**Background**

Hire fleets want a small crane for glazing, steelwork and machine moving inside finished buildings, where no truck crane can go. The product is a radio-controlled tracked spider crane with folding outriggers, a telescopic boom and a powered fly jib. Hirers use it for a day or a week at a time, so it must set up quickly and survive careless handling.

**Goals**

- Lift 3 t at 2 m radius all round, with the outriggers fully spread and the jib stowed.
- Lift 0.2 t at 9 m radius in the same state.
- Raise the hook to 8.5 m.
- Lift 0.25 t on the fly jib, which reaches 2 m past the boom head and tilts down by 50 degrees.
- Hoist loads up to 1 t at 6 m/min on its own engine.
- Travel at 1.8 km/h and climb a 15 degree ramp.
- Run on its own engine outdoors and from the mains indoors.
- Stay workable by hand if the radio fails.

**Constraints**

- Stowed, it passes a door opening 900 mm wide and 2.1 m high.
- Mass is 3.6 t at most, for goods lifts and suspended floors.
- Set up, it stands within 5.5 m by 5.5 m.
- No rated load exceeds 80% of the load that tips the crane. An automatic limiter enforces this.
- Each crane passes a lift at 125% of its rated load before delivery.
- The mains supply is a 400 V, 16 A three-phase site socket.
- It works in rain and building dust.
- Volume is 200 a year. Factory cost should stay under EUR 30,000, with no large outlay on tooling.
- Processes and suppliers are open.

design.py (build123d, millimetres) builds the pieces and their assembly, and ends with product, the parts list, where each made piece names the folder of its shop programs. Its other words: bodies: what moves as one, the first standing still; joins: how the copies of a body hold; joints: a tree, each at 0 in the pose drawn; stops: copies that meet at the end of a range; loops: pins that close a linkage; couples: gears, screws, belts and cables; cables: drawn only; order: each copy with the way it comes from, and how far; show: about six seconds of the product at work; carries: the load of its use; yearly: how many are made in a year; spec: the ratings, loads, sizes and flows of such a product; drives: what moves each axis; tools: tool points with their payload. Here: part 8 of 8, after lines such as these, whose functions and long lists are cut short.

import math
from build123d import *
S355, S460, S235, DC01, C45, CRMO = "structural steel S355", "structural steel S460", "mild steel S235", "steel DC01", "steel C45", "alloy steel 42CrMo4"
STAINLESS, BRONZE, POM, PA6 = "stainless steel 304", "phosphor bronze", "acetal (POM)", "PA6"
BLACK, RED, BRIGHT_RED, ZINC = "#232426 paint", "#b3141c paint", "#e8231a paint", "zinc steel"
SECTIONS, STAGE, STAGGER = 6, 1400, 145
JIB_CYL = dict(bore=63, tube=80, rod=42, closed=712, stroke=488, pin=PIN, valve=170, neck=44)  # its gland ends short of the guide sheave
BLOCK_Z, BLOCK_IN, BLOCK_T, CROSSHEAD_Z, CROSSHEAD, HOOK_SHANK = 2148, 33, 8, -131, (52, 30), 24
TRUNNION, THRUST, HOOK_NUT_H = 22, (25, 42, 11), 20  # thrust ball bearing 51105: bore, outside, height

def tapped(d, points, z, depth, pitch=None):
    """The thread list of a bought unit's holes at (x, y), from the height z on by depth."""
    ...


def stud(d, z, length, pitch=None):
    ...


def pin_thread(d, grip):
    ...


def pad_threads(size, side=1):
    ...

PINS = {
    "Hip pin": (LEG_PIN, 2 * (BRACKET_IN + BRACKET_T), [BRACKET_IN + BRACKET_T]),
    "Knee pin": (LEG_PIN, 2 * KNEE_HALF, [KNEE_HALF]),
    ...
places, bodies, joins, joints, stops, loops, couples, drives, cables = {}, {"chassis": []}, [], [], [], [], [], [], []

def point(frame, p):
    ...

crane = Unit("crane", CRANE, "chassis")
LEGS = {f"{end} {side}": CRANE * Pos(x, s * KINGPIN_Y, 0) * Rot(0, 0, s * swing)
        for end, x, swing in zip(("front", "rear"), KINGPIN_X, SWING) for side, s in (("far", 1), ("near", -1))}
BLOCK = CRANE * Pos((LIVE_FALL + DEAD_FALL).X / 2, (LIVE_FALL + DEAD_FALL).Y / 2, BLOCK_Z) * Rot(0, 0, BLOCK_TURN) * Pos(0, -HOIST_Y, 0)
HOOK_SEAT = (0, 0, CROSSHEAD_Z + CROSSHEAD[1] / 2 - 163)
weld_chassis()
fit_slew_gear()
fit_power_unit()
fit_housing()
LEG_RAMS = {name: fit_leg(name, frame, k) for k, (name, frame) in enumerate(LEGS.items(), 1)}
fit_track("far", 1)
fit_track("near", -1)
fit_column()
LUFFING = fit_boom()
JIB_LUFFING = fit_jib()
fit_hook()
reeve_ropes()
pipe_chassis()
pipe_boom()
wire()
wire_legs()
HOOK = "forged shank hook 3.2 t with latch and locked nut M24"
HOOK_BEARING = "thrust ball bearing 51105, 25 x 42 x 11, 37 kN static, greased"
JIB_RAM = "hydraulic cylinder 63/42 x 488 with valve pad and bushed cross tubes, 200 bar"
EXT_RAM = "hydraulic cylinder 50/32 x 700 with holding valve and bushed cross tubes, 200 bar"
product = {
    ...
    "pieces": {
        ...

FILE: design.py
        "Jib cylinder lug": {"folder": "jib_cylinder_lug", "material": S355, "finish": BLACK},
        "Lug tie": {"folder": "lug_tie", "material": S355, "finish": BLACK},
        "Extension lug": {"folder": "extension_lug", "material": S355, "finish": BLACK},
        "Jib doubler": {"folder": "jib_doubler", "material": S355, "finish": BLACK},
        "Jib belly plate": {"folder": "jib_belly_plate", "material": S355, "finish": BLACK},
        "Jib mouth plate": {"folder": "jib_mouth_plate", "material": S355, "finish": BLACK},
        "Jib rim": {"folder": "jib_rim", "material": S355, "finish": BLACK},
        "Jib stowing socket": {"folder": "jib_stowing_socket", "material": S355, "finish": BLACK},
        "Jib inner tube": {"folder": "jib_inner_tube", "material": S355, "finish": BLACK},
        "Jib head plate": {"folder": "jib_head_plate", "material": S355, "finish": BLACK},
        "Jib nose": {"folder": "jib_nose", "material": S355, "finish": BLACK},
        "Socket hanger": {"folder": "socket_hanger", "material": S355, "finish": BLACK},
        "Jib spacer": {"folder": "jib_spacer", "material": S355, "finish": ZINC},
        "Jib tail pad": {"folder": "jib_tail_pad", "material": POM, "finish": "black plastic"},
        "Jib tail guide": {"folder": "jib_tail_guide", "material": POM, "finish": "black plastic"},
        "Jib mouth pad": {"folder": "jib_mouth_pad", "material": POM, "finish": "black plastic"},
        "Jib side pad": {"folder": "jib_side_pad", "material": POM, "finish": "black plastic"},
        "Guide sheave": {"folder": "guide_sheave", "material": PA6, "finish": "black plastic"},
        "Guide spacer": {"folder": "guide_spacer", "material": S355, "finish": ZINC},
        "Guide washer": {"folder": "guide_washer", "material": S355, "finish": ZINC},
        "Guide pin": {"folder": "guide_pin", "material": CRMO, "finish": ZINC, "threads": pin_thread(*PINS["Guide pin"][:2])},
        "Jib head pin": {"folder": "jib_head_pin", "material": CRMO, "finish": ZINC, "threads": pin_thread(*PINS["Jib head pin"][:2])},
        "Bolt M10x140": {"bought": "ISO4017 M10x140", "finish": ZINC},
        "Bolt M10x160": {"bought": "ISO4017 M10x160", "finish": ZINC},
        "Extension cylinder": {"bought": EXT_RAM, "finish": "black paint", "grams": 10000},
        "Extension cylinder rod": {"bought": EXT_RAM, "finish": "chrome", "grams": 6200},
        "Jib pin": {"folder": "jib_pin", "material": CRMO, "finish": ZINC, "threads": pin_thread(*PINS["Jib pin"][:2])},
        "Jib cylinder": {"bought": JIB_RAM, "finish": "black paint", "grams": 12500, "threads": pad_threads(JIB_CYL, -1)},
        "Jib cylinder rod": {"bought": JIB_RAM, "finish": "chrome", "grams": 8000},
        "Jib holding valve": {"bought": "flange-mounted dual counterbalance valve in steel, 350 bar", "finish": ZINC, "grams": 2400},
        "Fork pin": {"folder": "fork_pin", "material": CRMO, "finish": ZINC, "threads": pin_thread(*PINS["Fork pin"][:2])},
        "Crosshead": {"folder": "crosshead", "material": CRMO, "finish": ZINC},
        "Hook": {"bought": HOOK, "finish": "black paint", "grams": 3000, "threads": stud(HOOK_SHANK, THRUST[2] - 0.5, HOOK_NUT_H + 0.5)},
        "Thrust bearing": {"bought": HOOK_BEARING, "finish": "steel", "grams": 38},
        "Thrust washer": {"bought": HOOK_BEARING, "finish": "steel", "grams": 20},
        "Hook nut": {"bought": "round hook nut M24 with thrust face and locking pin", "finish": ZINC, "grams": 200, "threads": tapped(HOOK_SHANK, [(0, 0)], 0, HOOK_NUT_H)},
        "Block cheek": {"folder": "block_cheek", "material": S355, "finish": BRIGHT_RED},
        "Block pin": {"folder": "block_pin", "material": CRMO, "finish": ZINC, "threads": pin_thread(*PINS["Block pin"][:2])},
        "Block spacer": {"folder": "block_spacer", "material": S355, "finish": BRIGHT_RED},
        "Bolt M10x100": {"bought": "ISO4017 M10x100", "finish": ZINC},
        "Overwind weight": {"folder": "overwind_weight", "material": S355, "finish": BRIGHT_RED},
    },
    "bodies": bodies,
    "joins": joins,
    "joints": joints,
    "stops": stops,
    "loops": loops,
    "couples": couples,
    "drives": drives,
    "tools": [{"on": "Hook-1", "at": point(BLOCK, HOOK_SEAT), "payload_kg": 3000}],
    "cables": cables,
    "order": crane.steps,
    "carries": [{"on": ["Hook-1"], "newtons": 29400}],
    "show": [
        {"move": {**{name + " lift": 30 for name in LEGS}, "far sprocket": 180, "near sprocket": 180}, "seconds": 1},
        {"move": {name + " lift": 0 for name in LEGS}, "seconds": 0.8},
        {"move": {"slew": 50, "luff": 15, "rope socket": -15, "jib luff": -40}, "seconds": 1},
        *({"move": {f"stage {i}": STAGE}, "seconds": 0.3} for i in range(1, SECTIONS - 1)),
        {"move": {f"stage {SECTIONS - 1}": 400, "jib extension": 400, "winch": 3000}, "seconds": 0.8},
        {"move": {"winch": 1200, "slew": -40}, "seconds": 1.2},
    ],
    "spec": {"grams": 2820000, "volts": 12},  # the controls' supply; the mains motor takes 400 V
}
